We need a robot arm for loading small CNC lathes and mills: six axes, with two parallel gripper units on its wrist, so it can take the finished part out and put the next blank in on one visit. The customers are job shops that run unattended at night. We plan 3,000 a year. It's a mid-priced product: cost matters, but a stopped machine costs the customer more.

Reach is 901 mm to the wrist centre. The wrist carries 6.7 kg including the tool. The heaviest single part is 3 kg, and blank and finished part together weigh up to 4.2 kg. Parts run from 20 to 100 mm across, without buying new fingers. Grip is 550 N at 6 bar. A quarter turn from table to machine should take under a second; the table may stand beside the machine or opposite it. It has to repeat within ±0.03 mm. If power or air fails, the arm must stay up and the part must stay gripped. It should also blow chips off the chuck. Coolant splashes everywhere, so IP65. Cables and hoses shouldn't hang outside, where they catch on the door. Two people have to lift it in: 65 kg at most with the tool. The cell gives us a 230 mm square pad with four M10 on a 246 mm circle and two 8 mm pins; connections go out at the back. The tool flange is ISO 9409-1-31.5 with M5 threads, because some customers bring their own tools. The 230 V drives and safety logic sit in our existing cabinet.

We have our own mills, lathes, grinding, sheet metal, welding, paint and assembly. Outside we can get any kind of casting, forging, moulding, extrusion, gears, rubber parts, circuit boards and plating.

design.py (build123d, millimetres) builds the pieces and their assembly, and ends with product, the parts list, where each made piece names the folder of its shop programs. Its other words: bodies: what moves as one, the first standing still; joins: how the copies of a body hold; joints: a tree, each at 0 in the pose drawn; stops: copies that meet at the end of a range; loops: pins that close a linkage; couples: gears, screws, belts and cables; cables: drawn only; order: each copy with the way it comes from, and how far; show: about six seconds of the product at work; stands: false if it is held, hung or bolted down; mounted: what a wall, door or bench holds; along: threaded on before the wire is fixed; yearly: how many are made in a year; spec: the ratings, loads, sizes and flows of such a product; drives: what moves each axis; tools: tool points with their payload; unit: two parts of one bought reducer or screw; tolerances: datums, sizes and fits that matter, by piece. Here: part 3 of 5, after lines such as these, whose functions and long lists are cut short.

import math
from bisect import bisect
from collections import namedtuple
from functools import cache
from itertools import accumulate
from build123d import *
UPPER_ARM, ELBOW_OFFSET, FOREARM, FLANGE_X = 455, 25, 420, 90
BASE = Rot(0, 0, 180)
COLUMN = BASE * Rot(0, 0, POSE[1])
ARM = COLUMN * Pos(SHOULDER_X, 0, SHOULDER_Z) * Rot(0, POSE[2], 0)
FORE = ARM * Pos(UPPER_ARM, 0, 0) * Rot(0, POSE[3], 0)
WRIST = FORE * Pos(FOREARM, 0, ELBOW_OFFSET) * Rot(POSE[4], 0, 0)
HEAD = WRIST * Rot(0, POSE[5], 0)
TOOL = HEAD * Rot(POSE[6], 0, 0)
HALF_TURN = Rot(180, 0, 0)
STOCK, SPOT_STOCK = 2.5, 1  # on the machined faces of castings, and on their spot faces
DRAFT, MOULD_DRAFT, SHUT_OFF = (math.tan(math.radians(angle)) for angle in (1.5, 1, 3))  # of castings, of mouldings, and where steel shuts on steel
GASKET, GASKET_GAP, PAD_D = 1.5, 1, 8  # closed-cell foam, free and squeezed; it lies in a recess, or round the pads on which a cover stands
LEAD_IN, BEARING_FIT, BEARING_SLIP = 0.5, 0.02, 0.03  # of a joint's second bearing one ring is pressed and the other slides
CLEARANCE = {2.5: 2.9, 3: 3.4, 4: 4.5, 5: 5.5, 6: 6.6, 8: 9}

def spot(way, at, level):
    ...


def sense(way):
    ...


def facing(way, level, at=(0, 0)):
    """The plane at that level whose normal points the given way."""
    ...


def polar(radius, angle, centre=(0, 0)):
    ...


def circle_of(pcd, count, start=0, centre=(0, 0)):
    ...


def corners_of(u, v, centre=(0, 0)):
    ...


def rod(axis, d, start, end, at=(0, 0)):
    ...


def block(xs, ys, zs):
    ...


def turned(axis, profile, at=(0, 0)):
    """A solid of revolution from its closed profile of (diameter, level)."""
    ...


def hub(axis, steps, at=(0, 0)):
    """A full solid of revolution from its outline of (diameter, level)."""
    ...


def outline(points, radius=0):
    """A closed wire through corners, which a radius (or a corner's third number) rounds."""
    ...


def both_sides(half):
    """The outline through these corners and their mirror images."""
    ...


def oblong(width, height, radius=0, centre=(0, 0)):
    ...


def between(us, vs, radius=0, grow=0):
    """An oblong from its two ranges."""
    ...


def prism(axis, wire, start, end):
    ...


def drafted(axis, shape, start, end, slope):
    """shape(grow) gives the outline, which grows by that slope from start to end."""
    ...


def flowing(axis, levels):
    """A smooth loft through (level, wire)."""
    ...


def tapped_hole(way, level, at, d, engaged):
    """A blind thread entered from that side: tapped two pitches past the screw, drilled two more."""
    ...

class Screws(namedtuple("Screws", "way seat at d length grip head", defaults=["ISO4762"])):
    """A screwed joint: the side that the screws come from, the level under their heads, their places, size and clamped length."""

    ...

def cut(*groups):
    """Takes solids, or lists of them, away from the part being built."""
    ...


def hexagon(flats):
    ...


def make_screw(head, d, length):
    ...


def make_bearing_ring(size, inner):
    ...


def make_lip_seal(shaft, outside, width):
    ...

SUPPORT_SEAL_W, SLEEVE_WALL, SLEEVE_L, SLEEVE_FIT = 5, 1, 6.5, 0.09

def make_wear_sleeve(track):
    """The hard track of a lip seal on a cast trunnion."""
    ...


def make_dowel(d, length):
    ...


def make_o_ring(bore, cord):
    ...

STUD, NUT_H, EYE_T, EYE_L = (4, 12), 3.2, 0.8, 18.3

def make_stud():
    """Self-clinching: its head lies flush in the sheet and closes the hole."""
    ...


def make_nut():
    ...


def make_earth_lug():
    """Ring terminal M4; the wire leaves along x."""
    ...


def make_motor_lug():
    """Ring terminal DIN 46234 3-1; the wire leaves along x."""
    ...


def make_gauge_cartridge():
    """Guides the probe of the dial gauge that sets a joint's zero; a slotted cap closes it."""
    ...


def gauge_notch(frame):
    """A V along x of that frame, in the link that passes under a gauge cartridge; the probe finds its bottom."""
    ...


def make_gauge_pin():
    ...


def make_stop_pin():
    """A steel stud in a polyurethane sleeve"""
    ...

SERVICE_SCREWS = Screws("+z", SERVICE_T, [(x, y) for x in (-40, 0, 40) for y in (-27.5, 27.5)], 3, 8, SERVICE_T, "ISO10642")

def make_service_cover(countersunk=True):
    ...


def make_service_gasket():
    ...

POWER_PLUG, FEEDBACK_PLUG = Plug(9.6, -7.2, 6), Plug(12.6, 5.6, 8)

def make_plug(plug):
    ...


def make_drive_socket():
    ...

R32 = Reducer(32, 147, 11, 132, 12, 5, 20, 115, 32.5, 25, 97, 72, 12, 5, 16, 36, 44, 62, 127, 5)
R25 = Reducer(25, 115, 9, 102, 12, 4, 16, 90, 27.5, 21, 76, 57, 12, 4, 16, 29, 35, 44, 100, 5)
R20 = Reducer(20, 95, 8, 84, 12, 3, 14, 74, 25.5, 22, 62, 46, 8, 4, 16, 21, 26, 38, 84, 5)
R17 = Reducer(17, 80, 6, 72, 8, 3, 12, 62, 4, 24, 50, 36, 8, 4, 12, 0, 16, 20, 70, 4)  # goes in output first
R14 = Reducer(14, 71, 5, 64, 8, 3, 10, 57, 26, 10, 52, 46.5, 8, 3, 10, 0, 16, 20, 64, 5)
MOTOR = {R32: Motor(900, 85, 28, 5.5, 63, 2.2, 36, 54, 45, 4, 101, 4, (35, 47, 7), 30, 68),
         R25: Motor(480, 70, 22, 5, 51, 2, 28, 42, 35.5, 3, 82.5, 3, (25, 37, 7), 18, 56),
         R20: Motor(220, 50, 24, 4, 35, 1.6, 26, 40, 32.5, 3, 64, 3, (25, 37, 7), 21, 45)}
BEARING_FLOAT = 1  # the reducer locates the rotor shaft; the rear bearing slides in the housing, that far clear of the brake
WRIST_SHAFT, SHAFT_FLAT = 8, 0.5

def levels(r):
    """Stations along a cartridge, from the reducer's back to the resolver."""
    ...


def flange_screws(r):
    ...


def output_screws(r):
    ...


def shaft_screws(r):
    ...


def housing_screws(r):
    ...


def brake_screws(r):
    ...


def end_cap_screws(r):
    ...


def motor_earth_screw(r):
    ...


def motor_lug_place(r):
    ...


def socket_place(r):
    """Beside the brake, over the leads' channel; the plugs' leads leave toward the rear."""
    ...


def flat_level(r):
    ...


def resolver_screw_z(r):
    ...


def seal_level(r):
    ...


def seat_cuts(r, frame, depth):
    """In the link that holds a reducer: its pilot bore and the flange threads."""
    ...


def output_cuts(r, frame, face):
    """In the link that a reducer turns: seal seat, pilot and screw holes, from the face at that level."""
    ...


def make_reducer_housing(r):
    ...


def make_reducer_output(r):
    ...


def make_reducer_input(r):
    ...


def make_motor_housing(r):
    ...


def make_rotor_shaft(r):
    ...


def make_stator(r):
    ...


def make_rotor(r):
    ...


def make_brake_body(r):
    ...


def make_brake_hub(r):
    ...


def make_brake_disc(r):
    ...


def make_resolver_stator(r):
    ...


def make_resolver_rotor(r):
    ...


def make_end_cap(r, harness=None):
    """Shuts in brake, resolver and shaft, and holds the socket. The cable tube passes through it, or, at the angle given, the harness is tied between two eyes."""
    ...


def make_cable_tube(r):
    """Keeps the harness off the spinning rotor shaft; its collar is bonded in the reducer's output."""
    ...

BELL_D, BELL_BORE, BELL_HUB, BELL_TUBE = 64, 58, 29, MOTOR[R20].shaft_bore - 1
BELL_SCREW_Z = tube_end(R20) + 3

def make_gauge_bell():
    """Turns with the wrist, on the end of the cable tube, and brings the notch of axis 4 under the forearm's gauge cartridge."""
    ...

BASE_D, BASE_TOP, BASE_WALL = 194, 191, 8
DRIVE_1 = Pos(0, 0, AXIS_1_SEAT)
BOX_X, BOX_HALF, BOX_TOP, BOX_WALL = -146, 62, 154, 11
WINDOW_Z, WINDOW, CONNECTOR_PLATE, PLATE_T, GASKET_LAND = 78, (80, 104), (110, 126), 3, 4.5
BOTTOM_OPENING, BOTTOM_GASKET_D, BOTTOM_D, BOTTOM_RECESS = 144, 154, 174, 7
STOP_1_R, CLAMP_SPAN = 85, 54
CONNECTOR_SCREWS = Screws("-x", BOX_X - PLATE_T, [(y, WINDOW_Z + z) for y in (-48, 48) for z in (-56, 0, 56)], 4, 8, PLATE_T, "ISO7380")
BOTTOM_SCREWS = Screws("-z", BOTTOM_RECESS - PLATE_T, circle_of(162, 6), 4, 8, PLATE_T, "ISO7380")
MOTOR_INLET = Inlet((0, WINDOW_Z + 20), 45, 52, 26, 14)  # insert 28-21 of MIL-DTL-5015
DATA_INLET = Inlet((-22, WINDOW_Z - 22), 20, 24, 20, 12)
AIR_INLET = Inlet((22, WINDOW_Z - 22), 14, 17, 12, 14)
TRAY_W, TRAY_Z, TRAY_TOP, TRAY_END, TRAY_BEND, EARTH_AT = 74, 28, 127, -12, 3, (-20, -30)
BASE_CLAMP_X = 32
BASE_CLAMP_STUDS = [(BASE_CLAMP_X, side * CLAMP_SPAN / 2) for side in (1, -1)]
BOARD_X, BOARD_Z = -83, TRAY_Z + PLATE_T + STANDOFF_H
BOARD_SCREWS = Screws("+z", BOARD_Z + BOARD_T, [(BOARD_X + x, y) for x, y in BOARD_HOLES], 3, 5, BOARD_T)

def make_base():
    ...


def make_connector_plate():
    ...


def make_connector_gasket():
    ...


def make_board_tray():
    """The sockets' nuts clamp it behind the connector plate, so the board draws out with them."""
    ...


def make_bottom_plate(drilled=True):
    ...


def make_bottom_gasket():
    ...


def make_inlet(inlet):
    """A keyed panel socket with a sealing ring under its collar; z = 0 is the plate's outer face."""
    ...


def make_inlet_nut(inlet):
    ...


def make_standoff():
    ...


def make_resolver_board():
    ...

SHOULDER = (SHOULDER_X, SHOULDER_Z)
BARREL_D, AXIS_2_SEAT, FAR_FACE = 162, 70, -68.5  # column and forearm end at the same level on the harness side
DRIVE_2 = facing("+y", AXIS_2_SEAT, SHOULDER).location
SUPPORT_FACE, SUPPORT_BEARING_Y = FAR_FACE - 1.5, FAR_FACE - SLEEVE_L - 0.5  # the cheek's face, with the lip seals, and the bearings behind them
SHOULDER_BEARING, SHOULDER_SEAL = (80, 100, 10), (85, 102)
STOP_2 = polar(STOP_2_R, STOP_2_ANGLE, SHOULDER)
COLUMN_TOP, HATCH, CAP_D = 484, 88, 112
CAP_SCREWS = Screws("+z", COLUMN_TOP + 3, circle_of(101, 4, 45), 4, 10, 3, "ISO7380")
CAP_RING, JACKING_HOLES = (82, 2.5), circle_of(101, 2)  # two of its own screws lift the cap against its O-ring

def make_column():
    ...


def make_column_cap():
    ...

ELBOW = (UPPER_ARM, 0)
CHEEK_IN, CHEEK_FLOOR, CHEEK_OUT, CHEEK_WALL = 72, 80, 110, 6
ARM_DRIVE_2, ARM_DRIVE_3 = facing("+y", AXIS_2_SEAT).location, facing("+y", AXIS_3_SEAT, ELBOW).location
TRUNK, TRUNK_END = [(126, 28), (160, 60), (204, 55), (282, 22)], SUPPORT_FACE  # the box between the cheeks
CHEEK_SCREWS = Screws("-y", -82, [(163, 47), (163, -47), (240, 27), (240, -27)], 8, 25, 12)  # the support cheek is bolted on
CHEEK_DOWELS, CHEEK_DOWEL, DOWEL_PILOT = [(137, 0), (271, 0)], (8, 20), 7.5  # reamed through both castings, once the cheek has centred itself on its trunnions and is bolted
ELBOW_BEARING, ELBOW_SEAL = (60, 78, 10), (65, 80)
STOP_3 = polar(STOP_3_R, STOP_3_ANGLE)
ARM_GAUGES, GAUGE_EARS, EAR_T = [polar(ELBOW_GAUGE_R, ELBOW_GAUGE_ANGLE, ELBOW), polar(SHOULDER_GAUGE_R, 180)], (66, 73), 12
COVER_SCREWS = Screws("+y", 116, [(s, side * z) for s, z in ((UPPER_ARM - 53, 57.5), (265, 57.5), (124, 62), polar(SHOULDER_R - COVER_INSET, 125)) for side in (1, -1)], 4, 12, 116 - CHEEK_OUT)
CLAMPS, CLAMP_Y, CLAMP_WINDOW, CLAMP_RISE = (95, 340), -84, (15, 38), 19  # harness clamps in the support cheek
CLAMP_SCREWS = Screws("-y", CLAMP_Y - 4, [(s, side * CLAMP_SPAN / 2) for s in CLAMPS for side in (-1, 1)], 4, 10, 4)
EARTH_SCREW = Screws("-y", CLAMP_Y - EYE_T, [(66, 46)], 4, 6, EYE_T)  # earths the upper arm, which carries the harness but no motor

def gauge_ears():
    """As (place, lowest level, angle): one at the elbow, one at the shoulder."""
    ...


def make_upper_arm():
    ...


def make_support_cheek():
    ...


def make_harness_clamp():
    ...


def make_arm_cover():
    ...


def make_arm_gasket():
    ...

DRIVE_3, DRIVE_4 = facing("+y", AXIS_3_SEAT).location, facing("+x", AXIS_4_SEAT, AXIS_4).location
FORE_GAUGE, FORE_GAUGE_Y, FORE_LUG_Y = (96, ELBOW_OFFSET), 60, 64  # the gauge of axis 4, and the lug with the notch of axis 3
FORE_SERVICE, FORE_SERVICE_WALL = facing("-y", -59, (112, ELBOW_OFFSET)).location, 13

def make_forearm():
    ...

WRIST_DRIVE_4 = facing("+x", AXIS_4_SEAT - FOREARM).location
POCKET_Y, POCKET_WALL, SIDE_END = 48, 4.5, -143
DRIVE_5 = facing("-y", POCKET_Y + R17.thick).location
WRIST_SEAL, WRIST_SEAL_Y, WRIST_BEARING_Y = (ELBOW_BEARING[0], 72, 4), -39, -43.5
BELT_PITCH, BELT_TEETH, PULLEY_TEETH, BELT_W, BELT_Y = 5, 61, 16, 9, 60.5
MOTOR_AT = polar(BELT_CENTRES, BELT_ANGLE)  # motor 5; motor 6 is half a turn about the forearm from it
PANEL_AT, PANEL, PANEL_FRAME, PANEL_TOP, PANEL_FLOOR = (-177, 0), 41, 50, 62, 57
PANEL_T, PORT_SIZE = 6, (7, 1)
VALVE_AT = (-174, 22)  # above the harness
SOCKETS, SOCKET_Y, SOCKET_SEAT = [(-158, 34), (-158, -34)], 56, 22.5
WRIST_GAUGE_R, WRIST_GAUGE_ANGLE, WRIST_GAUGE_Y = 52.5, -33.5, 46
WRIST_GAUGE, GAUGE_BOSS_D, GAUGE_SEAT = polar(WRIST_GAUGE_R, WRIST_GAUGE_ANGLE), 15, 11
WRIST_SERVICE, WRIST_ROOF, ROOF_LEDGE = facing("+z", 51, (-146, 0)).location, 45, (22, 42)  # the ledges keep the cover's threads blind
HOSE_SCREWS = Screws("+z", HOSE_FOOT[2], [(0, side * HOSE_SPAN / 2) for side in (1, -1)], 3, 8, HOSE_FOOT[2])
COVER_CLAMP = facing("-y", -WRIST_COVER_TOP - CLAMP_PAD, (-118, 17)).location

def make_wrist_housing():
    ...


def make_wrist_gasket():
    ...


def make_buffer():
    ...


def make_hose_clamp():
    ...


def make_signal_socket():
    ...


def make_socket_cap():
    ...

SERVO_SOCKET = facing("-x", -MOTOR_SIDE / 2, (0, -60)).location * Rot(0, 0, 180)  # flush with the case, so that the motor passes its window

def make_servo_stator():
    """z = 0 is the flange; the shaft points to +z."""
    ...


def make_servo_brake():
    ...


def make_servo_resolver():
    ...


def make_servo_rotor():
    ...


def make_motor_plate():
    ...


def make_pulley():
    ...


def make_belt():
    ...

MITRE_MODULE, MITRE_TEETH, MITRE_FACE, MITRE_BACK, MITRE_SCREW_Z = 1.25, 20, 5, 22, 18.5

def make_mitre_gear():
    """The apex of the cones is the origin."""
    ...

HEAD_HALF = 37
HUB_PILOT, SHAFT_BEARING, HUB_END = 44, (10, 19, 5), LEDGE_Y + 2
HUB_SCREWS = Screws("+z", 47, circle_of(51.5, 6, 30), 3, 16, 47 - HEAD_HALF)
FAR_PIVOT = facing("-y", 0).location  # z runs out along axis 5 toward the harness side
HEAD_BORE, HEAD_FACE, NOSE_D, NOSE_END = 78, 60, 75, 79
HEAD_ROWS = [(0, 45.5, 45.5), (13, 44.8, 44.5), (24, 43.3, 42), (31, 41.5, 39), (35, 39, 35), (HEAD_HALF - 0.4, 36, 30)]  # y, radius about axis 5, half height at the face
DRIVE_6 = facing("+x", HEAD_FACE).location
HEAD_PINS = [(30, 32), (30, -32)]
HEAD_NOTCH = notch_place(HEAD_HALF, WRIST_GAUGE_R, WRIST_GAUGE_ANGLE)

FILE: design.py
TICK_W, TICK_L, TICK_DEPTH = 1, 3, 0.8  # on nose ring, flange and adapter disc, toward the far side; in line, they show the zero of axis 6
FLANGE_D, FLANGE_BORE, FLANGE_PCD, FLANGE_PIN, FLANGE_RIM = 40, 20, 31.5, 5, 54  # ISO 9409-1-31.5
NOSE_BORE = R14.od - 0.08
NOSE_SEAL_Z = 17.5  # the flange's lip seal lies with its open side on this shoulder, so coolant presses the lip shut
NOSE_PROFILE = [(NOSE_BORE, 0, 0.4), (NOSE_D, 0, 0.3), (NOSE_D, NOSE_END - HEAD_FACE, 1), (FLANGE_RIM + 2, NOSE_END - HEAD_FACE), (FLANGE_RIM + 2, NOSE_SEAL_Z), (R14.seal, NOSE_SEAL_Z), (R14.seal, 12, 0.4),
                (R14.od - 1, 12), (R14.od - 1, R14.thick), (NOSE_BORE, R14.thick)]
FLANGE_TOP, FLANGE_STEP, FLANGE_COUNTERBORE = FLANGE_X - HEAD_FACE, 18.5, 6
FLANGE_PROFILE = [(0, R14.out_z - 1.8), (R14.collar - 0.02, R14.out_z - 1.8, 0.4), (R14.collar - 0.02, R14.out_z), (FLANGE_RIM, R14.out_z, 0.3), (FLANGE_RIM, FLANGE_STEP, 0.8), (FLANGE_D - 0.02, FLANGE_STEP),
                  (FLANGE_D - 0.02, FLANGE_TOP, LEAD_IN), (FLANGE_BORE, FLANGE_TOP, LEAD_IN), (FLANGE_BORE, FLANGE_TOP - 8), (0, FLANGE_TOP - 8)]
FLANGE_HOLES = circle_of(FLANGE_PCD, 8)  # the first takes the pin


def head_body(d, end):
    r = d / 2
    wire = Wire([Edge.make_three_point_arc((-r, 0), polar(r, 135), (0, r)), *Wire.make_polygon([(0, r), (end, r), (end, 0), (-r, 0)], close=False).edges()])
    return Solid.revolve(Face(wire), 360, Axis.X)


def head_section(radius, half):
    """Seen along axis 5: round at the back, and running out to the face, whose edge is rounded."""
    end = HEAD_FACE + STOCK
    lean = math.degrees(math.asin(radius / math.hypot(end, half)) - math.atan2(half, end))
    upper = polar(radius, 90 - lean)
    front = outline([(*upper, 0), (end, half), (end, -half), (upper[0], -upper[1], 0)], 7).edges()
    return Wire([Edge.make_three_point_arc((upper[0], -upper[1]), (-radius, 0), upper), *(edge for edge in front if edge.center().X > upper[0] + 1)])


@cache
def head_outer():
    rows = [(-y, *rest) for y, *rest in HEAD_ROWS[:0:-1]] + HEAD_ROWS
    side, trunnion = HEAD_HALF + STOCK, R17.seal + 8
    with BuildPart() as outer:
        add(flowing("y", [(y, head_section(*rest)) for y, *rest in rows]))
        add(hub("y", [(trunnion, -side), (trunnion + 2, 0), (trunnion, side)]))
    return outer.part


@cache
def head_core():
    near = POCKET_Y + R17.thick - output_screws(R17).seat - STOCK
    with BuildPart() as core:
        add(head_body(HEAD_BORE, HEAD_FACE - 11))
        cut(block((-60, 70), (near, 60), (-60, 60)), block((-60, 70), (-60, -26), (-60, 60)))
        add(rod("x", R14.body - 2 * STOCK, 30, HEAD_FACE + 25))
        add(hub("y", [(HUB_PILOT - 7, -60), (HUB_PILOT - 2 * STOCK, -HEAD_HALF), (HUB_PILOT - 2 * STOCK, 0)]))
    return core.part


def make_swing_head():
    seat = POCKET_Y + R17.thick - output_screws(R17).seat
    with BuildPart() as head:
        add(head_outer())
        cut(head_core())
        cut(block((-60, 70), (HEAD_HALF, 60), (-60, 60)), block((-60, 70), (-60, -HEAD_HALF), (-60, 60)), block((HEAD_FACE, 70), (-60, 60), (-60, 60)))
        cut(output_cuts(R17, DRIVE_5, POCKET_Y + R17.thick - HEAD_HALF), rod("y", HUB_PILOT, -HEAD_HALF, seat))
        cut([FAR_PIVOT * hole for hole in HUB_SCREWS.threads()], seat_cuts(R14, DRIVE_6, R14.depth + 1))
        cut([tapped_hole("+x", HEAD_FACE, at, 4, 5) for at in HEAD_PINS], gauge_notch(HEAD_NOTCH))
    return head.part


def tick(way, level, d):
    """At the rim of a face that looks that way."""
    return prism(way[-1], oblong(TICK_L + 1, TICK_W, 0.45, ((TICK_L - 1 - d) / 2, 0)), level - sense(way) * TICK_DEPTH, level)


def make_nose_ring():
    with BuildPart() as nose:
        add(turned("z", NOSE_PROFILE))
        cut(tick("+z", NOSE_END - HEAD_FACE, NOSE_D))
    return nose.part


def make_tool_flange():
    with BuildPart() as flange:
        add(turned("z", FLANGE_PROFILE))
        cut(output_screws(R14).holes(), output_screws(R14).counterbores(16, FLANGE_COUNTERBORE), tick("+z", FLANGE_STEP, FLANGE_RIM))
        cut(rod("z", FLANGE_PIN, FLANGE_TOP - 6, FLANGE_TOP, FLANGE_HOLES[0]), [tapped_hole("+z", FLANGE_TOP, at, 5, 6) for at in FLANGE_HOLES[1:]])
    return flange.part


# ---------------------------------------------------------------- adapter, bracket and nozzle
DISC_D, DISC_RIM, DISC_NECK = 80, 4, 50  # only the rim that shields the nose ring has the full diameter
DISC_BACK, DISC_FRONT, DISC_SPIGOT, PIN_CLEARANCE = 80, 96, 20, FLANGE_PIN + 0.1
DISC_PROFILE = [(0, FLANGE_X), (FLANGE_D, FLANGE_X), (FLANGE_D, DISC_BACK, LEAD_IN), (DISC_D, DISC_BACK, 0.8), (DISC_D, DISC_BACK + DISC_RIM, 0.8), (DISC_NECK, DISC_BACK + DISC_RIM), (DISC_NECK, DISC_FRONT, 0.8), (DISC_SPIGOT - 0.03, DISC_FRONT),
                (DISC_SPIGOT - 0.03, DISC_FRONT + 3, LEAD_IN), (0, DISC_FRONT + 3)]
TOOL_SCREWS = Screws("+x", 124, FLANGE_HOLES[1::2], 5, 40, 124 - FLANGE_X)
CROSSING, MOUNT_FACE, GRIPPER_TILT = 94, 48, 45  # the gripper axes cross on the tool axis
BRACKET_HALF, NOZZLE_FACE, AIR_WAY = 34, 136, 123
BRACKET_CLAMP = facing("-y", -BRACKET_HALF, (110, 0)).location
POCKET, POCKET_R = [(101, 19.5), (135, 19.5), (122.5, 32), (101, 32)], 4  # right through the bracket, milled from both sides
NOZZLE_THREAD, NOZZLE_SHANK, NOZZLE_FLATS = 8, 10, 14
NOZZLE_PROFILE = [(3, -NOZZLE_SHANK), (NOZZLE_THREAD, -NOZZLE_SHANK, 0.8), (NOZZLE_THREAD, -1.5), (6.4, -1.5), (6.4, 0), (16, 0), (16, 10, 1), (10, 10), (10, 13), (11.5, 13), (11.5, 15, 0.5), (6, 15), (3, 13)]

# ---------------------------------------------------------------- gripper: z from its mounting face, the jaws slide along y, the air ports look to +x
GRIPPER_1 = Plane(spot("y", polar(MOUNT_FACE, -GRIPPER_TILT, (CROSSING, 0)), 0), x_dir=spot("y", polar(1, -GRIPPER_TILT - 90), 0), z_dir=spot("y", polar(1, -GRIPPER_TILT), 0)).location
GRIPPERS = [GRIPPER_1, HALF_TURN * GRIPPER_1]
OTHER_JAW = Rot(0, 0, 180)
BODY_W, BODY_L, BODY_H, BODY_CHAMFER, CYLINDER_L, STEP_Z = 42, 96, 48, 2, 68, 19.5
STROKE, OVAL = 8, (32, 53)
LID_T, LID_TOP, PISTON_T = 4, 7.5, 6
CYLINDER_TOP = LID_TOP + PISTON_T + STROKE
LID = [(BODY_W / 2, 15), (7, 27.5)]
LID_SCREWS = Screws("-z", 2.6, corners_of(18.4, 12), 2.5, 6, LID_T - 2.6)
SEAL_CORD, SEAL_GROOVE = 1.5, (2, 1.2)  # width, depth
ROD_D, ROD_PLAY, ROD_SEAL = 10, 0.06, (10, 14, 3)
ROD_GROOVE = (CYLINDER_TOP + 0.8, CYLINDER_TOP + 4)  # closed; the rod runs on the lands before and behind it
GUIDE_FLOOR, JAW_W, JAW_TOP, JAW_STEP = 27, 14.6, 49, (17.5, 46.2)
RIB_Z, RIB_H, RIB_TIP, RIB_FLANK = (29.5, 35, 40.5), 2.8, 2, 15
GUIDE_PLAY = 0.06
HOOK_W, HOOK_NECK, HOOK_H, HOOK_FOOT = 11.4, 5, 11.3, 22.5
HOOK_LINES = (13.5, 18.5, 24.3)  # where the 45 degree faces of core and hook meet the guide's floor
HOOK_PLAY, WEDGE_BASE, JAW_BASE = 0.1, GUIDE_FLOOR + 0.3, GUIDE_FLOOR + 0.2
MOUNT_SCREWS = Screws("+z", 16, corners_of(16, 26), 4, 25, 16)
SLEEVE = (8, 5)
CROSS_HOLES, CROSS_DEPTH = [(27.5, 20.5), (-27.5, 20.5)], 9.5
PURGE_Z, PURGE_L, PORT_Y, PORT_Z, PORT_THREAD = 36.5, 11, 20, 10, 3
RISER, RISER_D = (15.9, -18.8), 1.9  # takes the closing air to the rod side; two balls seal its drillings
WEDGE_COVER, WEDGE_COVER_T, WEDGE_COVER_Z = (38, 26), 2, 46.5
WEDGE_COVER_SCREWS = Screws("+z", WEDGE_COVER_Z + WEDGE_COVER_T, corners_of(14.5, 8.5), 2.5, 6, WEDGE_COVER_T, "ISO10642")
PISTON_SCREW = Screws("-z", LID_TOP + 0.2, [(0, 0)], 4, 12, PISTON_T - 1.7, "ISO10642")
MAGNETS, MAGNET = [(0, 20), (0, -20)], (8, 4)
PISTON_RELIEF = (4, 0.8)  # width and depth: lets the opening air in under the piston
END_HOLES = [(13, 29), (-13, 29)]
SENSOR_BLOCK, BLOCK_CHAMFER, SENSOR_D = ((-15, 10), (CYLINDER_L / 2, 45), (3, 19)), 2, 4
SENSOR_AT, SENSOR_SPAN = (0, (CYLINDER_L + SENSOR_D) / 2), (4.5, 17)  # it lies in a pocket of the block, against the housing
BLOCK_DRAFT, BLOCK_POCKETS = math.tan(math.radians(2)), [((-13.2, -11), (6, 17)), ((3.8, 8.5), (14.8, 17.5)), ((3.8, 8.5), (4.4, 6.4)), ((-1.5, 1.5), (5, 16.5))]  # cored out from behind
BLOCK_SCREWS = Screws("+y", 42, [(-7, 7), (-7, 15), (6, 10.5)], 3, 12, 42 - CYLINDER_L / 2)
RAIL_W, RAIL_START, RAIL_L, RAIL_T, RAIL_RIB = 38, 15, 92, 6, 23
RAIL_SCREWS = Screws("+z", JAW_TOP + 5, [(0, 24.5), (0, 40.5)], 5, 12, 5)
RAIL_ROW, RAIL_PITCH, RAIL_HOLES = 15, 6, 9  # the pitch is under the stroke, so the fingers can be set for any bar
RAIL_TOP = JAW_TOP + RAIL_T
FOOT_W, FOOT_Y, FOOT_TOP, FOOT_SLOT, BLADE_ROOT = 40, (64, 88), 71, RAIL_RIB + 0.1, RAIL_TOP + RAIL_T + 0.3
FINGER_SCREWS = Screws("+z", 66, [(x, sum(FOOT_Y) / 2) for x in (RAIL_ROW, -RAIL_ROW)], 4, 16, 66 - RAIL_TOP)
BLADE_W, BLADE_Y, BLADE_TIP, FINGER_RIB, GRIP_Z = 22, 52.5, 107, 12, 91
VEE_DEPTH, VEE_SLOPE = 2.6, math.tan(math.radians(12.5))  # a V of 155 degrees along the finger's face; bars of up to 100 mm lie on its flanks


def make_adapter_disc():
    with BuildPart() as disc:
        add(turned("x", DISC_PROFILE))
        cut([rod("x", CLEARANCE[5], FLANGE_X, DISC_FRONT, at) for at in TOOL_SCREWS.at], rod("x", PIN_CLEARANCE, FLANGE_X, DISC_FRONT, FLANGE_HOLES[0]), tick("-x", DISC_BACK, DISC_D))
    return disc.part


def bracket_outline():
    on_face = lambda u, w=0: polar(u, GRIPPER_TILT + 90, polar(MOUNT_FACE + w, GRIPPER_TILT, (CROSSING, 0)))
    outer, inner = on_face(BODY_W / 2), on_face(-BODY_W / 2)
    upper = [(DISC_FRONT, outer[1] - outer[0] + DISC_FRONT, 10), (*outer, 0), (*inner, 0), (NOZZLE_FACE, inner[1] - inner[0] + NOZZLE_FACE, 9.5)]
    return outline(upper + [(x, -z, r) for x, z, r in upper[::-1]])

def pin_slot():
    """Clocks the bracket on the flange's pin, while the spigot centres it."""
    return oblong(FLANGE_PIN + 1, FLANGE_PIN + 0.02, 2.4, FLANGE_HOLES[0])


def make_bracket():
    with BuildPart() as bracket:
        add(prism("y", bracket_outline(), -BRACKET_HALF, BRACKET_HALF))
        for turn in (Location(), HALF_TURN):
            cut(turn * prism("y", outline(POCKET, POCKET_R), -BRACKET_HALF, BRACKET_HALF))
        cut(rod("y", 5, BRACKET_HALF - 6, BRACKET_HALF, (AIR_WAY, 0)), rod("y", 4.2, 1, BRACKET_HALF, (AIR_WAY, 0)), tapped_hole("+x", NOZZLE_FACE, (0, 0), NOZZLE_THREAD, NOZZLE_SHANK))
        cut([rod("x", CLEARANCE[5], DISC_FRONT, TOOL_SCREWS.seat, at) for at in TOOL_SCREWS.at], TOOL_SCREWS.counterbores(25))
        cut(rod("x", DISC_SPIGOT, DISC_FRONT, DISC_FRONT + 3.5), prism("x", pin_slot(), DISC_FRONT, DISC_FRONT + 6), [BRACKET_CLAMP * hole for hole in HOSE_SCREWS.threads()])
        for frame in GRIPPERS:
            cut([frame * hole for hole in MOUNT_SCREWS.threads()], [frame * rod("z", SLEEVE[0], -SLEEVE[1] / 2 - 0.1, 0, at) for at in MOUNT_SCREWS.at[::2]])
    return bracket.part


def make_nozzle():
    with BuildPart() as nozzle:
        add(turned("z", NOZZLE_PROFILE))
        add(prism("z", hexagon(NOZZLE_FLATS), -20, 20), mode=Mode.INTERSECT)
    return nozzle.part


ELBOW_Z = 11.5


def make_elbow():
    """Swivelling push-in elbow, M5 to 4 mm hose; the hose leaves along x."""
    with BuildPart() as elbow:
        add(prism("z", hexagon(9), 0, 4))
        add(hub("z", [(5, -PORT_THREAD, 0.5), (5, 0), (8, 0), (8, 4), (9.5, 4), (9.5, 17, 1.5)]))
        add(hub("x", [(9, 0), (9, 17, 0.5), (6, 17), (6, 18), (10, 18), (10, 19.5)], (0, ELBOW_Z)))
        cut(rod("z", 2.5, -PORT_THREAD, 12), rod("x", 2.5, 0, 6, (0, ELBOW_Z)), rod("x", 4.2, 6, 20, (0, ELBOW_Z)))
    return elbow.part


BARB = [(2, -14), (2.6, -14), (3.4, -11), (2.8, -11), (2.8, -7), (4, -7), (4, -PANEL_T), (PORT_SIZE[0], -PANEL_T, 0.6), (PORT_SIZE[0], 0)]  # for the hose from the valves


def make_coupling():
    with BuildPart() as coupling:
        add(turned("z", [*BARB, (9, 0), (9, 3, 0.6), (2, 3)]))
    return coupling.part


def make_port_fitting():
    """Takes a 4 mm hose; its release ring lies almost flush with the panel."""
    with BuildPart() as fitting:
        add(turned("z", [*BARB, (8.6, 0), (8.6, 1, 0.3), (4.2, 1, 0.4), (4.2, -5), (2, -5)]))
    return fitting.part


def oval(grow=0):
    (w, l), r = OVAL, OVAL[0] / 2 + grow
    y = (l - w) / 2
    return Wire([Edge.make_line((r, -y), (r, y)), Edge.make_three_point_arc((r, y), (0, y + r), (-r, y)), Edge.make_line((-r, y), (-r, -y)), Edge.make_three_point_arc((-r, -y), (0, -y - r), (r, -y))])


def guide_section(play, top):
    """The jaw with its three ribs a side; with play, the guide in the housing, whose teeth stop short of the jaw's roots."""
    slope = math.tan(math.radians(RIB_FLANK))
    side, tip = JAW_W / 2 + (0.8 if play else 0), JAW_W / 2 + RIB_H + (0.2 if play else 0)
    half = lambda x: RIB_TIP / 2 + play + (JAW_W / 2 + RIB_H - x) * slope
    right = [(side, GUIDE_FLOOR if play else JAW_BASE)]
    for z in RIB_Z:
        right += [(side, z - half(side)), (tip, z - half(tip)), (tip, z + half(tip)), (side, z + half(side))]
    right.append((side, top))
    return right + [(-x, z) for x, z in right[::-1]]


def jaw_section(stock=0):
    """Its ribs' roots are rounded for the quench; the stock is on their flanks and tips."""
    root = JAW_W / 2
    rib = lambda z: min(RIB_Z, key=lambda middle: abs(z - middle))
    points = guide_section(0, JAW_TOP)
    right = [(x + stock * (x > root), z + math.copysign(stock, z - rib(z)), 0 if x > root else 0.5) for x, z in points[1:len(points) // 2 - 1]]
    return both_sides([(root, JAW_BASE - 2 * stock), *right, (root, JAW_TOP + 2 * stock)])


def lid_outline(play=0, past=0):
    """With play, its recess, which runs out past both sides of the housing."""
    (x, y), (tip, top) = LID
    drop = past * (top - y) / (x - tip)
    return both_sides([(tip, -top - play, 4), (x + past, -y - play + drop), (x + past, y + play - drop), (tip, top + play, 4)])


def body_outline():
    return both_sides([(BODY_W / 2 - BODY_CHAMFER, -BODY_L / 2), (BODY_W / 2, BODY_CHAMFER - BODY_L / 2), (BODY_W / 2, BODY_L / 2 - BODY_CHAMFER), (BODY_W / 2 - BODY_CHAMFER, BODY_L / 2)])


def make_gripper_housing():
    side, end = BODY_W / 2, BODY_L / 2
    with BuildPart() as housing:
        add(prism("z", body_outline(), 0, BODY_H))
        cut([block((-side, side), (way * CYLINDER_L / 2, way * end), (0, STEP_Z)) for way in (1, -1)])
        cut(prism("z", lid_outline(0.2, 8), 0, LID_T), prism("z", oval(), 0, CYLINDER_TOP), LID_SCREWS.threads())
        cut(rod("z", ROD_SEAL[1], *ROD_GROOVE), rod("z", ROD_D, CYLINDER_TOP, GUIDE_FLOOR))
        cut(prism("y", outline(guide_section(GUIDE_PLAY, BODY_H + 1)), -end, end))
        cut(prism("z", oblong(WEDGE_COVER[0] + 0.4, WEDGE_COVER[1] + 0.4, 3.2), WEDGE_COVER_Z, BODY_H), WEDGE_COVER_SCREWS.threads())
        cut(MOUNT_SCREWS.holes(), MOUNT_SCREWS.counterbores(BODY_H, 7.5), [rod("z", SLEEVE[0], 0, SLEEVE[1] / 2 + 0.1, at) for at in MOUNT_SCREWS.at[::2]])
        cut([rod("x", 4.2, way * (side - CROSS_DEPTH), way * side, at) for at in CROSS_HOLES for way in (1, -1)], [hub("x", [(7.5, -side), (7.5, 2 - side), (4.2, 3 - side)], at) for at in CROSS_HOLES])
        cut(turned("x", [(0, -side), (4.2, -side), (4.2, PURGE_L - side), (0, PURGE_L + 1.25 - side)], (0, PURGE_Z)))  # purge port
        cut([tapped_hole("+x", side, (way * PORT_Y, PORT_Z), 5, PORT_THREAD - 0.4) for way in (1, -1)], [rod("x", 3, -side, 3 - side, (way * PORT_Y, PORT_Z + 1)) for way in (1, -1)])
        cut(rod("x", 2, 8, side, (PORT_Y, LID_TOP + 1.3)), rod("z", RISER_D, LID_T, CYLINDER_TOP, RISER), rod("z", 4, 0, LID_T, RISER),
            turned("x", [(0, 7.5), (RISER_D, 8), (RISER_D, side), (0, side)], (RISER[1], CYLINDER_TOP)))
        for flip in (1, -1):
            way = "+y" if flip > 0 else "-y"
            cut([tapped_hole(way, flip * CYLINDER_L / 2, at, 3, BLOCK_SCREWS.length - BLOCK_SCREWS.grip) for at in BLOCK_SCREWS.at], [tapped_hole(way, flip * end, at, 2.5, 3) for at in END_HOLES])
    return housing.part


def oval_groove(middle):
    width, depth = SEAL_GROOVE
    return prism("z", oval(1), middle - width / 2, middle + width / 2).cut(prism("z", oval(-depth), middle - width, middle + width))


LID_SEAL_Z, PISTON_SEAL_Z = 5.5, LID_TOP + PISTON_T / 2 + 0.5


def make_cylinder_lid():
    with BuildPart() as lid:
        add(prism("z", oval(-0.05), LID_T, LID_TOP))
        cut(oval_groove(LID_SEAL_Z))
        add(prism("z", lid_outline(), 0, LID_T))
        cut(LID_SCREWS.holes(), LID_SCREWS.counterbores(3, 5.6))
    return lid.part


def make_piston():
    top = LID_TOP + PISTON_T
    with BuildPart() as piston:
        add([prism("z", oval(-0.06), LID_TOP + PISTON_RELIEF[1], top), prism("z", oval(-PISTON_RELIEF[0]), LID_TOP, top)])
        cut(oval_groove(PISTON_SEAL_Z), rod("z", ROD_D, PISTON_SCREW.joint_face, top))
        cut(hub("z", [(9.4, LID_TOP), (CLEARANCE[4], LID_TOP + 2.45), (CLEARANCE[4], top)]))
        cut([rod("z", MAGNET[0] + 0.1, top - MAGNET[1] - 0.2, top, at) for at in MAGNETS])
    return piston.part


def make_oval_seal():
    path = oval(-SEAL_GROOVE[1] / 2)
    with BuildPart() as seal:  # an O-ring, as it lies in its oval groove
        add(Solid.sweep(Face(Wire.make_circle(SEAL_CORD / 2, Plane(path @ 0, z_dir=path % 0))), path))
    return seal.part


def make_rod_seal():
    bore, outside, width = ROD_SEAL
    with BuildPart() as seal:
        add(turned("z", [(bore - 0.6, 0.4), (bore + 0.9, 0), (bore + 2, 1.6), (outside - 0.8, 0), (outside + 0.3, 0.3), (outside, width), (bore + 0.2, width)]))
    return seal.part


def make_magnet():
    with BuildPart() as magnet:
        Cylinder(MAGNET[0] / 2, MAGNET[1], align=(Align.CENTER, Align.CENTER, Align.MIN))
    return magnet.part


def make_ball():
    with BuildPart() as ball:
        Sphere(1)
    return ball.part


def make_centring_sleeve():
    with BuildPart() as sleeve:
        add(turned("z", [(4.5, -SLEEVE[1] / 2), (SLEEVE[0] - 0.02, -SLEEVE[1] / 2, 0.3), (SLEEVE[0] - 0.02, SLEEVE[1] / 2, 0.3), (4.5, SLEEVE[1] / 2)]))
    return sleeve.part


def slant(first, last, side=1):
    """A band between two 45 degree lines, which meet the guide's floor at y = first and y = last."""
    return outline([(side * (y - w), GUIDE_FLOOR + w) for y, w in ((first, -4), (last, -4), (last, 26), (first, 26))])


def wedge_outline():
    return both_sides([(HOOK_FOOT, WEDGE_BASE), (HOOK_FOOT, GUIDE_FLOOR + HOOK_LINES[2] - HOOK_FOOT), (HOOK_LINES[2] - HOOK_H, GUIDE_FLOOR + HOOK_H)])


def make_wedge():
    """The wedge hook with its piston rod"""
    with BuildPart() as wedge:
        add(prism("x", wedge_outline(), -HOOK_W / 2, HOOK_W / 2))
        for way in (1, -1):
            for side in (1, -1):
                cut(prism("x", slant(*HOOK_LINES[:2], side), way * HOOK_NECK / 2, way * HOOK_W))
        add(hub("z", [(ROD_D - ROD_PLAY, PISTON_SCREW.joint_face, LEAD_IN), (ROD_D - ROD_PLAY, GUIDE_FLOOR + 1)]))
        cut(PISTON_SCREW.threads())
    return wedge.part


JAW_END = 2


def make_base_jaw():
    core, lip, hook = HOOK_LINES
    with BuildPart() as jaw:
        add(prism("y", jaw_section(), JAW_END, BODY_L / 2))
        cut(block((-12, 12), (0, JAW_STEP[0]), (JAW_STEP[1], JAW_TOP)), prism("x", slant(-10, core + 3 * HOOK_PLAY), -12, 12))
        cut(prism("x", slant(0, hook + HOOK_PLAY), -HOOK_NECK / 2 - 0.3, HOOK_NECK / 2 + 0.3))
        cut(prism("x", slant(lip - HOOK_PLAY, hook + HOOK_PLAY), -HOOK_W / 2 - 0.1, HOOK_W / 2 + 0.1))
        cut(RAIL_SCREWS.threads())
    return jaw.part


def make_wedge_cover():
    with BuildPart() as cover:
        with BuildSketch():
            RectangleRounded(*WEDGE_COVER, 3)
        extrude(amount=WEDGE_COVER_T)
        with Locations((0, 0, WEDGE_COVER_T)), Locations(WEDGE_COVER_SCREWS.at):
            CounterSinkHole(CLEARANCE[2.5] / 2, 2.8, counter_sink_angle=90)
    return cover.part


def sensor_block_outer():
    (left, right), (back, front), (low, high) = SENSOR_BLOCK
    shape = lambda grow: outline([(left - grow, low + BLOCK_CHAMFER - grow / 2), (left + BLOCK_CHAMFER + grow / 2, low - 2 * grow), (right + grow, low - 2 * grow), (right + grow, high + grow), (left - grow, high + grow)], 0.5)
    with BuildPart() as outer:
        add(drafted("y", shape, front, back, BLOCK_DRAFT))
        cut(BLOCK_SCREWS.counterbores(front - BLOCK_SCREWS.seat, 6))
    return outer.part


def make_sensor_block(side):
    _, (back, front), (low, _) = SENSOR_BLOCK
    half = SENSOR_D / 2 + 0.1
    pocket = lambda xs, zs, floor: drafted("y", lambda grow: between(xs, zs, 0.4, grow), floor, back, MOULD_DRAFT)
    with BuildPart() as holder:
        add(sensor_block_outer())
        cut(BLOCK_SCREWS.holes(), [pocket(xs, zs, front - 2.5) for xs, zs in BLOCK_POCKETS])
        cut(pocket((-half, half), (SENSOR_SPAN[0] - 0.1, SENSOR_SPAN[1] + 0.1), back + SENSOR_D + 0.15), pocket((-1.3, 1.3), (low - 2, low + 3), back + 3.3))  # the sensor, and the way of its lead
        if side < 0:
            mirror(about=Plane.XZ, mode=Mode.REPLACE)
    return holder.part


def make_piston_sensor():
    with BuildPart() as sensor:
        add(prism("z", oblong(SENSOR_D, SENSOR_D, 1), *SENSOR_SPAN))
    return sensor.part


def rail_holes():
    return [(x, FINGER_SCREWS.at[0][1] + k * RAIL_PITCH) for x in (RAIL_ROW, -RAIL_ROW) for k in range(1 - RAIL_HOLES, 1)]


def rail_outline():
    return both_sides([(RAIL_W / 2, RAIL_START), (RAIL_W / 2, RAIL_L, 3)])


def make_finger_rail():
    with BuildPart() as rail:
        add(prism("z", rail_outline(), JAW_TOP, RAIL_TOP))
        add(block((-RAIL_RIB / 2, RAIL_RIB / 2), (RAIL_START, RAIL_L), (RAIL_TOP, RAIL_TOP + RAIL_T)))
        cut(RAIL_SCREWS.holes(), RAIL_SCREWS.counterbores(10), [rod("z", 4, JAW_TOP, RAIL_TOP, at) for at in rail_holes()])
    return rail.part


def foot_outline():
    return both_sides([(BLADE_W / 2, BLADE_Y), (BLADE_W / 2, FOOT_Y[0], 3.2), (FOOT_W / 2, FOOT_Y[0], 3), (FOOT_W / 2, FOOT_Y[1], 3)])


def blade_outline():
    return both_sides([(BLADE_W / 2, BLADE_Y), (BLADE_W / 2, FOOT_Y[0]), (FINGER_RIB / 2, FOOT_Y[0], 3.2), (FINGER_RIB / 2, FOOT_Y[1])])


def finger_side():
    return outline([(BLADE_Y, BLADE_ROOT), (FOOT_Y[0], BLADE_ROOT), (FOOT_Y[0], RAIL_TOP), (FOOT_Y[1], RAIL_TOP), (FOOT_Y[1], FOOT_TOP), (FOOT_Y[0], BLADE_TIP), (BLADE_Y, BLADE_TIP)])


def finger_front():
    return both_sides([(FOOT_W / 2, RAIL_TOP), (FOOT_W / 2, FOOT_TOP), (BLADE_W / 2, FOOT_TOP), (BLADE_W / 2, BLADE_TIP, 3)])


def make_finger():
    with BuildPart() as finger:
        add([prism("z", foot_outline(), RAIL_TOP, FOOT_TOP), prism("z", blade_outline(), FOOT_TOP, BLADE_TIP)])
        add(prism("x", finger_side(), -FOOT_W / 2, FOOT_W / 2), mode=Mode.INTERSECT)
        add(prism("y", finger_front(), BLADE_Y, FOOT_Y[1]), mode=Mode.INTERSECT)
        cut(block((-FOOT_SLOT / 2, FOOT_SLOT / 2), (0, RAIL_L), (RAIL_TOP, BLADE_ROOT)), FINGER_SCREWS.holes(), FINGER_SCREWS.counterbores(6, 7.5))
        bottom = BLADE_Y + VEE_DEPTH
        cut(prism("z", outline([(0, bottom), (-BLADE_W, bottom - BLADE_W * VEE_SLOPE), (BLADE_W, bottom - BLADE_W * VEE_SLOPE)]), RAIL_TOP, BLADE_TIP + 1))
    return finger.part


# ---------------------------------------------------------------- places
CLOCKED = {1: 60, 2: 90, 3: 150, 4: 0}  # turns each drive's socket toward the connector window, the column's cap, or the forearm's service cover
CARTRIDGE = {**{axis: (r, seat * Rot(0, 0, CLOCKED[axis])) for axis, (r, seat) in enumerate(((R32, BASE * DRIVE_1), (R32, COLUMN * DRIVE_2), (R25, FORE * DRIVE_3), (R20, FORE * DRIVE_4)), 1)},
             5: (R17, WRIST * DRIVE_5), 6: (R14, HEAD * DRIVE_6)}
HARNESS_DIP = 35  # the harness comes from below in the column, and leaves the elbow this far under the forearm's line
END_CAPS = {1: (R32, None), 2: (R32, 90 - CLOCKED[2]), 3: (R25, HARNESS_DIP - CLOCKED[3]), 4: (R20, None)}
D1, D2, D3, D4, D5, D6 = (CARTRIDGE[axis][1] for axis in range(1, 7))
OUTPUTS = [COLUMN * DRIVE_1, ARM * ARM_DRIVE_2, ARM * ARM_DRIVE_3, WRIST * WRIST_DRIVE_4, HEAD * DRIVE_5, TOOL * DRIVE_6]
O1, O2, O3, O4, O5, O6 = OUTPUTS
BELT_SIDES = [WRIST, WRIST * HALF_TURN]
ARM_SIDES = [ARM, ARM * HALF_TURN]
SERVOS = [side * facing("+y", POCKET_Y, MOTOR_AT).location for side in BELT_SIDES]
MOTOR_SOCKETS = [*(CARTRIDGE[axis][1] * socket_place(CARTRIDGE[axis][0]) for axis in END_CAPS), *(servo * SERVO_SOCKET for servo in SERVOS)]
SERVICE_SEATS = [FORE * FORE_SERVICE, WRIST * WRIST_SERVICE]
HOSE_CLAMPS = [WRIST * COVER_CLAMP, TOOL * BRACKET_CLAMP]
HUB = HEAD * FAR_PIVOT
MITRES = [HEAD * facing("+x", 0).location, HUB * Rot(0, 0, 180 / MITRE_TEETH)]
BEVEL_SHAFT = MITRES[1]
PULLEYS = [*(servo * Pos(0, 0, BELT_Y + BELT_W - POCKET_Y) * HALF_TURN for servo in SERVOS), WRIST * facing("+y", BELT_Y).location, BEVEL_SHAFT * Pos(0, 0, BELT_Y)]
HANDS = [TOOL * frame for frame in GRIPPERS]
JAWS = [hand * turn for hand in HANDS for turn in (Location(), OTHER_JAW)]
PANEL_PLACE = WRIST * facing("+y", PANEL_FLOOR, PANEL_AT).location
VALVE_PLACE = WRIST * facing("-y", -PANEL_TOP, VALVE_AT).location
INLETS = {inlet: BASE * facing("-x", CONNECTOR_SCREWS.seat, inlet.at).location for inlet in (MOTOR_INLET, DATA_INLET, AIR_INLET)}
STUDS = [BASE * Pos(*EARTH_AT, TRAY_Z), *(BASE * Pos(*at, BOTTOM_SCREWS.seat) for at in BASE_CLAMP_STUDS)]
EARTH_LUGS = [STUDS[0] * Pos(0, 0, PLATE_T + NUT_H) * Rot(0, 0, 90), ARM * facing("-y", CLAMP_Y, EARTH_SCREW.at[0]).location * Rot(0, 0, 215)]
MOTOR_LUGS = [CARTRIDGE[axis][1] * motor_lug_place(CARTRIDGE[axis][0]) for axis in END_CAPS]
BOARD_PLACE = BASE * Pos(BOARD_X, 0, BOARD_Z)
ELBOWS = [HANDS[0] * facing("+x", BODY_W / 2, (PORT_Y, PORT_Z)).location * Rot(0, 0, 205), HANDS[0] * facing("+x", BODY_W / 2, (-PORT_Y, PORT_Z)).location * Rot(0, 0, 170),
          HANDS[1] * facing("+x", BODY_W / 2, (PORT_Y, PORT_Z)).location * Rot(0, 0, 10), HANDS[1] * facing("+x", BODY_W / 2, (-PORT_Y, PORT_Z)).location * Rot(0, 0, -25),
          TOOL * facing("+y", BRACKET_HALF, (AIR_WAY, 0)).location * Rot(0, 0, 225)]


def at_level(frame, way, level, at=(0, 0)):
    return frame * facing(way, level, at).location


def squeezed(frame, way, level, at=(0, 0)):
    """The place of a gasket that lies on a face at that level."""
    return at_level(frame, way, level, at) * Pos(0, 0, (GASKET_GAP - GASKET) / 2)


def set_screw(frame, level, length):
    """On the flat of an 8 mm shaft."""
    return at_level(frame, "+x", WRIST_SHAFT / 2 - SHAFT_FLAT + length, (0, level)) * make_screw("ISO4026", 3, length)


def resolver_screw(r, frame):
    return at_level(frame, "+x", flat_level(r) + 4, (0, resolver_screw_z(r))) * make_screw("ISO4026", 3, 4)


def rear_bearing(r, frame, inner):
    return frame * Pos(0, 0, levels(r).end + BEARING_FLOAT) * make_bearing_ring(MOTOR[r].bearing, inner)


def joint_seal(r, frame):
    return frame * Pos(0, 0, seal_level(r)) * make_lip_seal(r.body, r.seal, r.seal_w)


if __name__ == "__main__":
    support_bearings = [at_level(ARM, "-y", SUPPORT_BEARING_Y, ELBOW), at_level(WRIST, "-y", WRIST_BEARING_Y)]
    gauges = [*(at_level(ARM, "+y", low + EAR_T, at) for at, low, _ in gauge_ears()),
              at_level(FORE, "+y", FORE_GAUGE_Y, FORE_GAUGE) * Rot(0, 0, 100), at_level(WRIST, "+y", WRIST_GAUGE_Y, WRIST_GAUGE)]
    stop_pins = [at_level(BASE, "+z", BASE_TOP, (-STOP_1_R, 0)), at_level(COLUMN, "-y", FAR_FACE, STOP_2), at_level(FORE, "-y", FAR_FACE, STOP_3)]
    nuts = [STUDS[0] * Pos(0, 0, PLATE_T), EARTH_LUGS[0] * Pos(0, 0, EYE_T), *(place * Pos(0, 0, PLATE_T + CLAMP_SCREWS.grip) for place in STUDS[1:])]
    clamps = [*(at_level(ARM, "-y", CLAMP_Y, (s, 0)) for s in CLAMPS), BASE * Pos(BASE_CLAMP_X, 0, BOTTOM_RECESS)]
    sockets = [at_level(WRIST, "+y", SOCKET_Y, at) for at in SOCKETS]
    balls = [Pos(*RISER, LID_T + 1.5), Pos(BODY_W / 2 - 1.5, RISER[1], CYLINDER_TOP)]
    far_block_screws = BLOCK_SCREWS._replace(way="-y", seat=-BLOCK_SCREWS.seat)
    gauge, gauge_pin, stop_pin, standoff, clamp = make_gauge_cartridge(), make_gauge_pin(), make_stop_pin(), make_standoff(), make_harness_clamp()
    stud, nut, earth_lug, motor_lug, port_fitting = make_stud(), make_nut(), make_earth_lug(), make_motor_lug(), make_port_fitting()
    drive_socket, power_plug, feedback_plug = make_drive_socket(), make_plug(POWER_PLUG), make_plug(FEEDBACK_PLUG)
    service_cover, service_gasket, buffer, hose_clamp = make_service_cover(), make_service_gasket(), make_buffer(), make_hose_clamp()
    arm_cover, arm_gasket, wrist_gasket, socket, socket_cap = make_arm_cover(), make_arm_gasket(), make_wrist_gasket(), make_signal_socket(), make_socket_cap()
    servo_stator, servo_brake, servo_resolver, servo_rotor = make_servo_stator(), make_servo_brake(), make_servo_resolver(), make_servo_rotor()
    motor_plate, pulley, belt, mitre_gear, elbow = make_motor_plate(), make_pulley(), make_belt(), make_mitre_gear(), make_elbow()
    housing, lid, piston, wedge, wedge_cover, jaw = make_gripper_housing(), make_cylinder_lid(), make_piston(), make_wedge(), make_wedge_cover(), make_base_jaw()
    rail, finger, left_block, right_block, sensor = make_finger_rail(), make_finger(), make_sensor_block(1), make_sensor_block(-1), make_piston_sensor()
    oval_seal, rod_seal, magnet, ball, sleeve = make_oval_seal(), make_rod_seal(), make_magnet(), make_ball(), make_centring_sleeve()
    assembly = Compound(children=[
        BASE * make_base(),  # Base-1
        at_level(BASE, "+x", CONNECTOR_SCREWS.seat, (0, WINDOW_Z)) * make_connector_plate(),  # Connector plate-1
        squeezed(BASE, "+x", BOX_X, (0, WINDOW_Z)) * make_connector_gasket(),  # Connector gasket-1
        *CONNECTOR_SCREWS.placed(BASE),  # Connector plate screw
        INLETS[MOTOR_INLET] * make_inlet(MOTOR_INLET),  # Motor socket-1
        INLETS[MOTOR_INLET] * make_inlet_nut(MOTOR_INLET),  # Motor socket nut-1
        INLETS[DATA_INLET] * make_inlet(DATA_INLET),  # Data socket-1
        INLETS[DATA_INLET] * make_inlet_nut(DATA_INLET),  # Data socket nut-1
        INLETS[AIR_INLET] * make_inlet(AIR_INLET),  # Air inlet-1
        INLETS[AIR_INLET] * make_inlet_nut(AIR_INLET),  # Air inlet nut-1
        BASE * make_board_tray(),  # Board tray-1
        *[place * stud for place in STUDS],  # Clinch stud
        *[place * nut for place in nuts],  # Stud nut
        *[place * earth_lug for place in EARTH_LUGS],  # Earth lug
        *EARTH_SCREW.placed(ARM),  # Earth screw
        BASE * Pos(0, 0, BOTTOM_SCREWS.seat) * make_bottom_plate(),  # Bottom plate-1
        squeezed(BASE, "+z", BOTTOM_RECESS) * make_bottom_gasket(),  # Bottom gasket-1
        *BOTTOM_SCREWS.placed(BASE),  # Bottom plate screw
        *[BASE * Pos(*at, TRAY_Z) * standoff for at in BOARD_SCREWS.at],  # Board standoff
        BOARD_PLACE * make_resolver_board(),  # Resolver board-1
        *BOARD_SCREWS.placed(BASE),  # Board screw
        D1 * make_reducer_housing(R32),  # Axis 1 reducer housing-1
        O1 * make_reducer_output(R32),  # Axis 1 reducer output-1
        D1 * make_reducer_input(R32),  # Axis 1 wave generator-1
        D2 * make_reducer_housing(R32),  # Axis 2 reducer housing-1
        O2 * make_reducer_output(R32),  # Axis 2 reducer output-1
        D2 * make_reducer_input(R32),  # Axis 2 wave generator-1
        *[joint_seal(R32, frame) for frame in (D1, D2)],  # Size 32 lip seal
        *[frame * make_motor_housing(R32) for frame in (D1, D2)],  # Size 32 motor housing
        *[frame * make_rotor_shaft(R32) for frame in (D1, D2)],  # Size 32 rotor shaft
        *[frame * make_stator(R32) for frame in (D1, D2)],  # Size 32 stator
        *[frame * make_rotor(R32) for frame in (D1, D2)],  # Size 32 rotor
        *[frame * make_brake_body(R32) for frame in (D1, D2)],  # Size 32 brake
        *[frame * make_brake_hub(R32) for frame in (D1, D2)],  # Size 32 brake hub
        *[frame * make_brake_disc(R32) for frame in (D1, D2)],  # Size 32 brake disc
        *[frame * make_resolver_stator(R32) for frame in (D1, D2)],  # Size 32 resolver
        *[frame * make_resolver_rotor(R32) for frame in (D1, D2)],  # Size 32 resolver rotor
        *[rear_bearing(R32, frame, True) for frame in (D1, D2)],  # Size 32 bearing inner ring
        *[rear_bearing(R32, frame, False) for frame in (D1, D2)],  # Size 32 bearing outer ring
        *flange_screws(R32).placed(D1, D2),  # Size 32 flange screw
        *output_screws(R32).placed(O1, O2),  # Size 32 output screw
        *shaft_screws(R32).placed(D1, D2),  # Size 32 shaft screw
        *housing_screws(R32).placed(D1, D2),  # Size 32 housing screw
        *brake_screws(R32).placed(D1, D2),  # Size 32 brake screw
        D3 * make_reducer_housing(R25),  # Axis 3 reducer housing-1
        O3 * make_reducer_output(R25),  # Axis 3 reducer output-1
        D3 * make_reducer_input(R25),  # Axis 3 wave generator-1
        joint_seal(R25, D3),  # Size 25 lip seal-1
        D3 * make_motor_housing(R25),  # Size 25 motor housing-1
        D3 * make_rotor_shaft(R25),  # Size 25 rotor shaft-1
        D3 * make_stator(R25),  # Size 25 stator-1
        D3 * make_rotor(R25),  # Size 25 rotor-1
        D3 * make_brake_body(R25),  # Size 25 brake-1
        D3 * make_brake_hub(R25),  # Size 25 brake hub-1
        D3 * make_brake_disc(R25),  # Size 25 brake disc-1
        D3 * make_resolver_stator(R25),  # Size 25 resolver-1
        D3 * make_resolver_rotor(R25),  # Size 25 resolver rotor-1
        rear_bearing(R25, D3, True),  # Size 25 bearing inner ring-1
        rear_bearing(R25, D3, False),  # Size 25 bearing outer ring-1
        *flange_screws(R25).placed(D3),  # Size 25 flange screw
        *output_screws(R25).placed(O3),  # Size 25 output screw
        *shaft_screws(R25).placed(D3),  # Size 25 shaft screw
        *housing_screws(R25).placed(D3),  # Size 25 housing screw
        *brake_screws(R25).placed(D3),  # Size 25 brake screw
        D4 * make_reducer_housing(R20),  # Axis 4 reducer housing-1
        O4 * make_reducer_output(R20),  # Axis 4 reducer output-1
        D4 * make_reducer_input(R20),  # Axis 4 wave generator-1
        joint_seal(R20, D4),  # Size 20 lip seal-1
        D4 * make_motor_housing(R20),  # Size 20 motor housing-1
        D4 * make_rotor_shaft(R20),  # Size 20 rotor shaft-1
        D4 * make_stator(R20),  # Size 20 stator-1
        D4 * make_rotor(R20),  # Size 20 rotor-1
        D4 * make_brake_body(R20),  # Size 20 brake-1
        D4 * make_brake_hub(R20),  # Size 20 brake hub-1
        D4 * make_brake_disc(R20),  # Size 20 brake disc-1
        D4 * make_resolver_stator(R20),  # Size 20 resolver-1
        D4 * make_resolver_rotor(R20),  # Size 20 resolver rotor-1
        rear_bearing(R20, D4, True),  # Size 20 bearing inner ring-1
        rear_bearing(R20, D4, False),  # Size 20 bearing outer ring-1
        *flange_screws(R20).placed(D4),  # Size 20 flange screw

        *output_screws(R20).placed(O4),  # Size 20 output screw
        *shaft_screws(R20).placed(D4),  # Size 20 shaft screw
        *housing_screws(R20).placed(D4),  # Size 20 housing screw
        *brake_screws(R20).placed(D4),  # Size 20 brake screw
        *[resolver_screw(*CARTRIDGE[axis]) for axis in END_CAPS],  # Resolver set screw
        D1 * make_end_cap(*END_CAPS[1]),  # Axis 1 end cap-1
        D2 * make_end_cap(*END_CAPS[2]),  # Axis 2 end cap-1
        D3 * make_end_cap(*END_CAPS[3]),  # Axis 3 end cap-1
        D4 * make_end_cap(*END_CAPS[4]),  # Axis 4 end cap-1
        *[placed for axis in END_CAPS for placed in end_cap_screws(CARTRIDGE[axis][0]).placed(CARTRIDGE[axis][1])],  # End cap screw
        *[place * drive_socket for place in MOTOR_SOCKETS[:4]],  # Drive socket
        *[place * motor_lug for place in MOTOR_LUGS],  # Motor earth lug
        *[placed for axis in END_CAPS for placed in motor_earth_screw(CARTRIDGE[axis][0]).placed(CARTRIDGE[axis][1])],  # Motor earth screw
        *[place * Pos(POWER_PLUG.x, 0, 0) * power_plug for place in MOTOR_SOCKETS],  # Power plug
        *[place * Pos(FEEDBACK_PLUG.x, 0, 0) * feedback_plug for place in MOTOR_SOCKETS],  # Feedback plug
        O1 * make_cable_tube(R32),  # Axis 1 cable tube-1
        O4 * make_cable_tube(R20),  # Axis 4 cable tube-1
        O4 * make_gauge_bell(),  # Gauge bell-1
        at_level(O4, "-x", -BELL_TUBE / 2 - 4, (0, BELL_SCREW_Z)) * make_screw("ISO4026", 3, 4),  # Bell set screw-1
        COLUMN * make_column(),  # Column-1
        at_level(COLUMN, "-y", FAR_FACE, SHOULDER) * make_wear_sleeve(SHOULDER_SEAL[0]),  # Shoulder wear sleeve-1
        COLUMN * Pos(0, 0, COLUMN_TOP) * make_column_cap(),  # Column cap-1
        COLUMN * Pos(0, 0, COLUMN_TOP - 3.9) * make_o_ring(HATCH - 4.5, CAP_RING[1]),  # Cap O-ring-1
        *CAP_SCREWS.placed(COLUMN),  # Cap screw
        ARM * make_upper_arm(),  # Upper arm-1
        ARM * make_support_cheek(),  # Support cheek-1
        *CHEEK_SCREWS.placed(ARM),  # Cheek screw
        *[at_level(ARM, "+y", TRUNK_END - 11.5, at) * make_dowel(*CHEEK_DOWEL) for at in CHEEK_DOWELS],  # Cheek dowel
        at_level(ARM, "-y", SUPPORT_BEARING_Y) * make_bearing_ring(SHOULDER_BEARING, True),  # Shoulder bearing inner ring-1
        at_level(ARM, "-y", SUPPORT_BEARING_Y) * make_bearing_ring(SHOULDER_BEARING, False),  # Shoulder bearing outer ring-1
        *[place * make_bearing_ring(ELBOW_BEARING, True) for place in support_bearings],  # Support bearing inner ring
        *[place * make_bearing_ring(ELBOW_BEARING, False) for place in support_bearings],  # Support bearing outer ring
        at_level(ARM, "-y", SUPPORT_FACE) * make_lip_seal(*SHOULDER_SEAL, SUPPORT_SEAL_W),  # Shoulder lip seal-1
        at_level(ARM, "-y", SUPPORT_FACE, ELBOW) * make_lip_seal(*ELBOW_SEAL, SUPPORT_SEAL_W),  # Elbow lip seal-1
        at_level(WRIST, "-y", WRIST_SEAL_Y) * make_lip_seal(*WRIST_SEAL),  # Wrist lip seal-1
        *[place * clamp for place in clamps],  # Harness clamp
        *CLAMP_SCREWS.placed(ARM),  # Clamp screw
        *[side * arm_cover for side in ARM_SIDES],  # Arm cover
        *[squeezed(side, "+y", CHEEK_OUT) * arm_gasket for side in ARM_SIDES],  # Arm gasket
        *COVER_SCREWS.placed(*ARM_SIDES),  # Arm cover screw
        *[place * stop_pin for place in stop_pins],  # Stop buffer pin
        *[place * gauge for place in gauges],  # Gauge cartridge
        *[at_level(HEAD, "+x", HEAD_FACE, at) * gauge_pin for at in HEAD_PINS],  # Gauge pin
        FORE * make_forearm(),  # Forearm-1
        at_level(FORE, "-y", FAR_FACE) * make_wear_sleeve(ELBOW_SEAL[0]),  # Elbow wear sleeve-1
        WRIST * make_wrist_housing(),  # Wrist housing-1
        *[seat * service_cover for seat in SERVICE_SEATS],  # Service cover
        *[squeezed(seat, "+z", -GASKET_GAP) * service_gasket for seat in SERVICE_SEATS],  # Service gasket
        *SERVICE_SCREWS.placed(*SERVICE_SEATS),  # Service screw
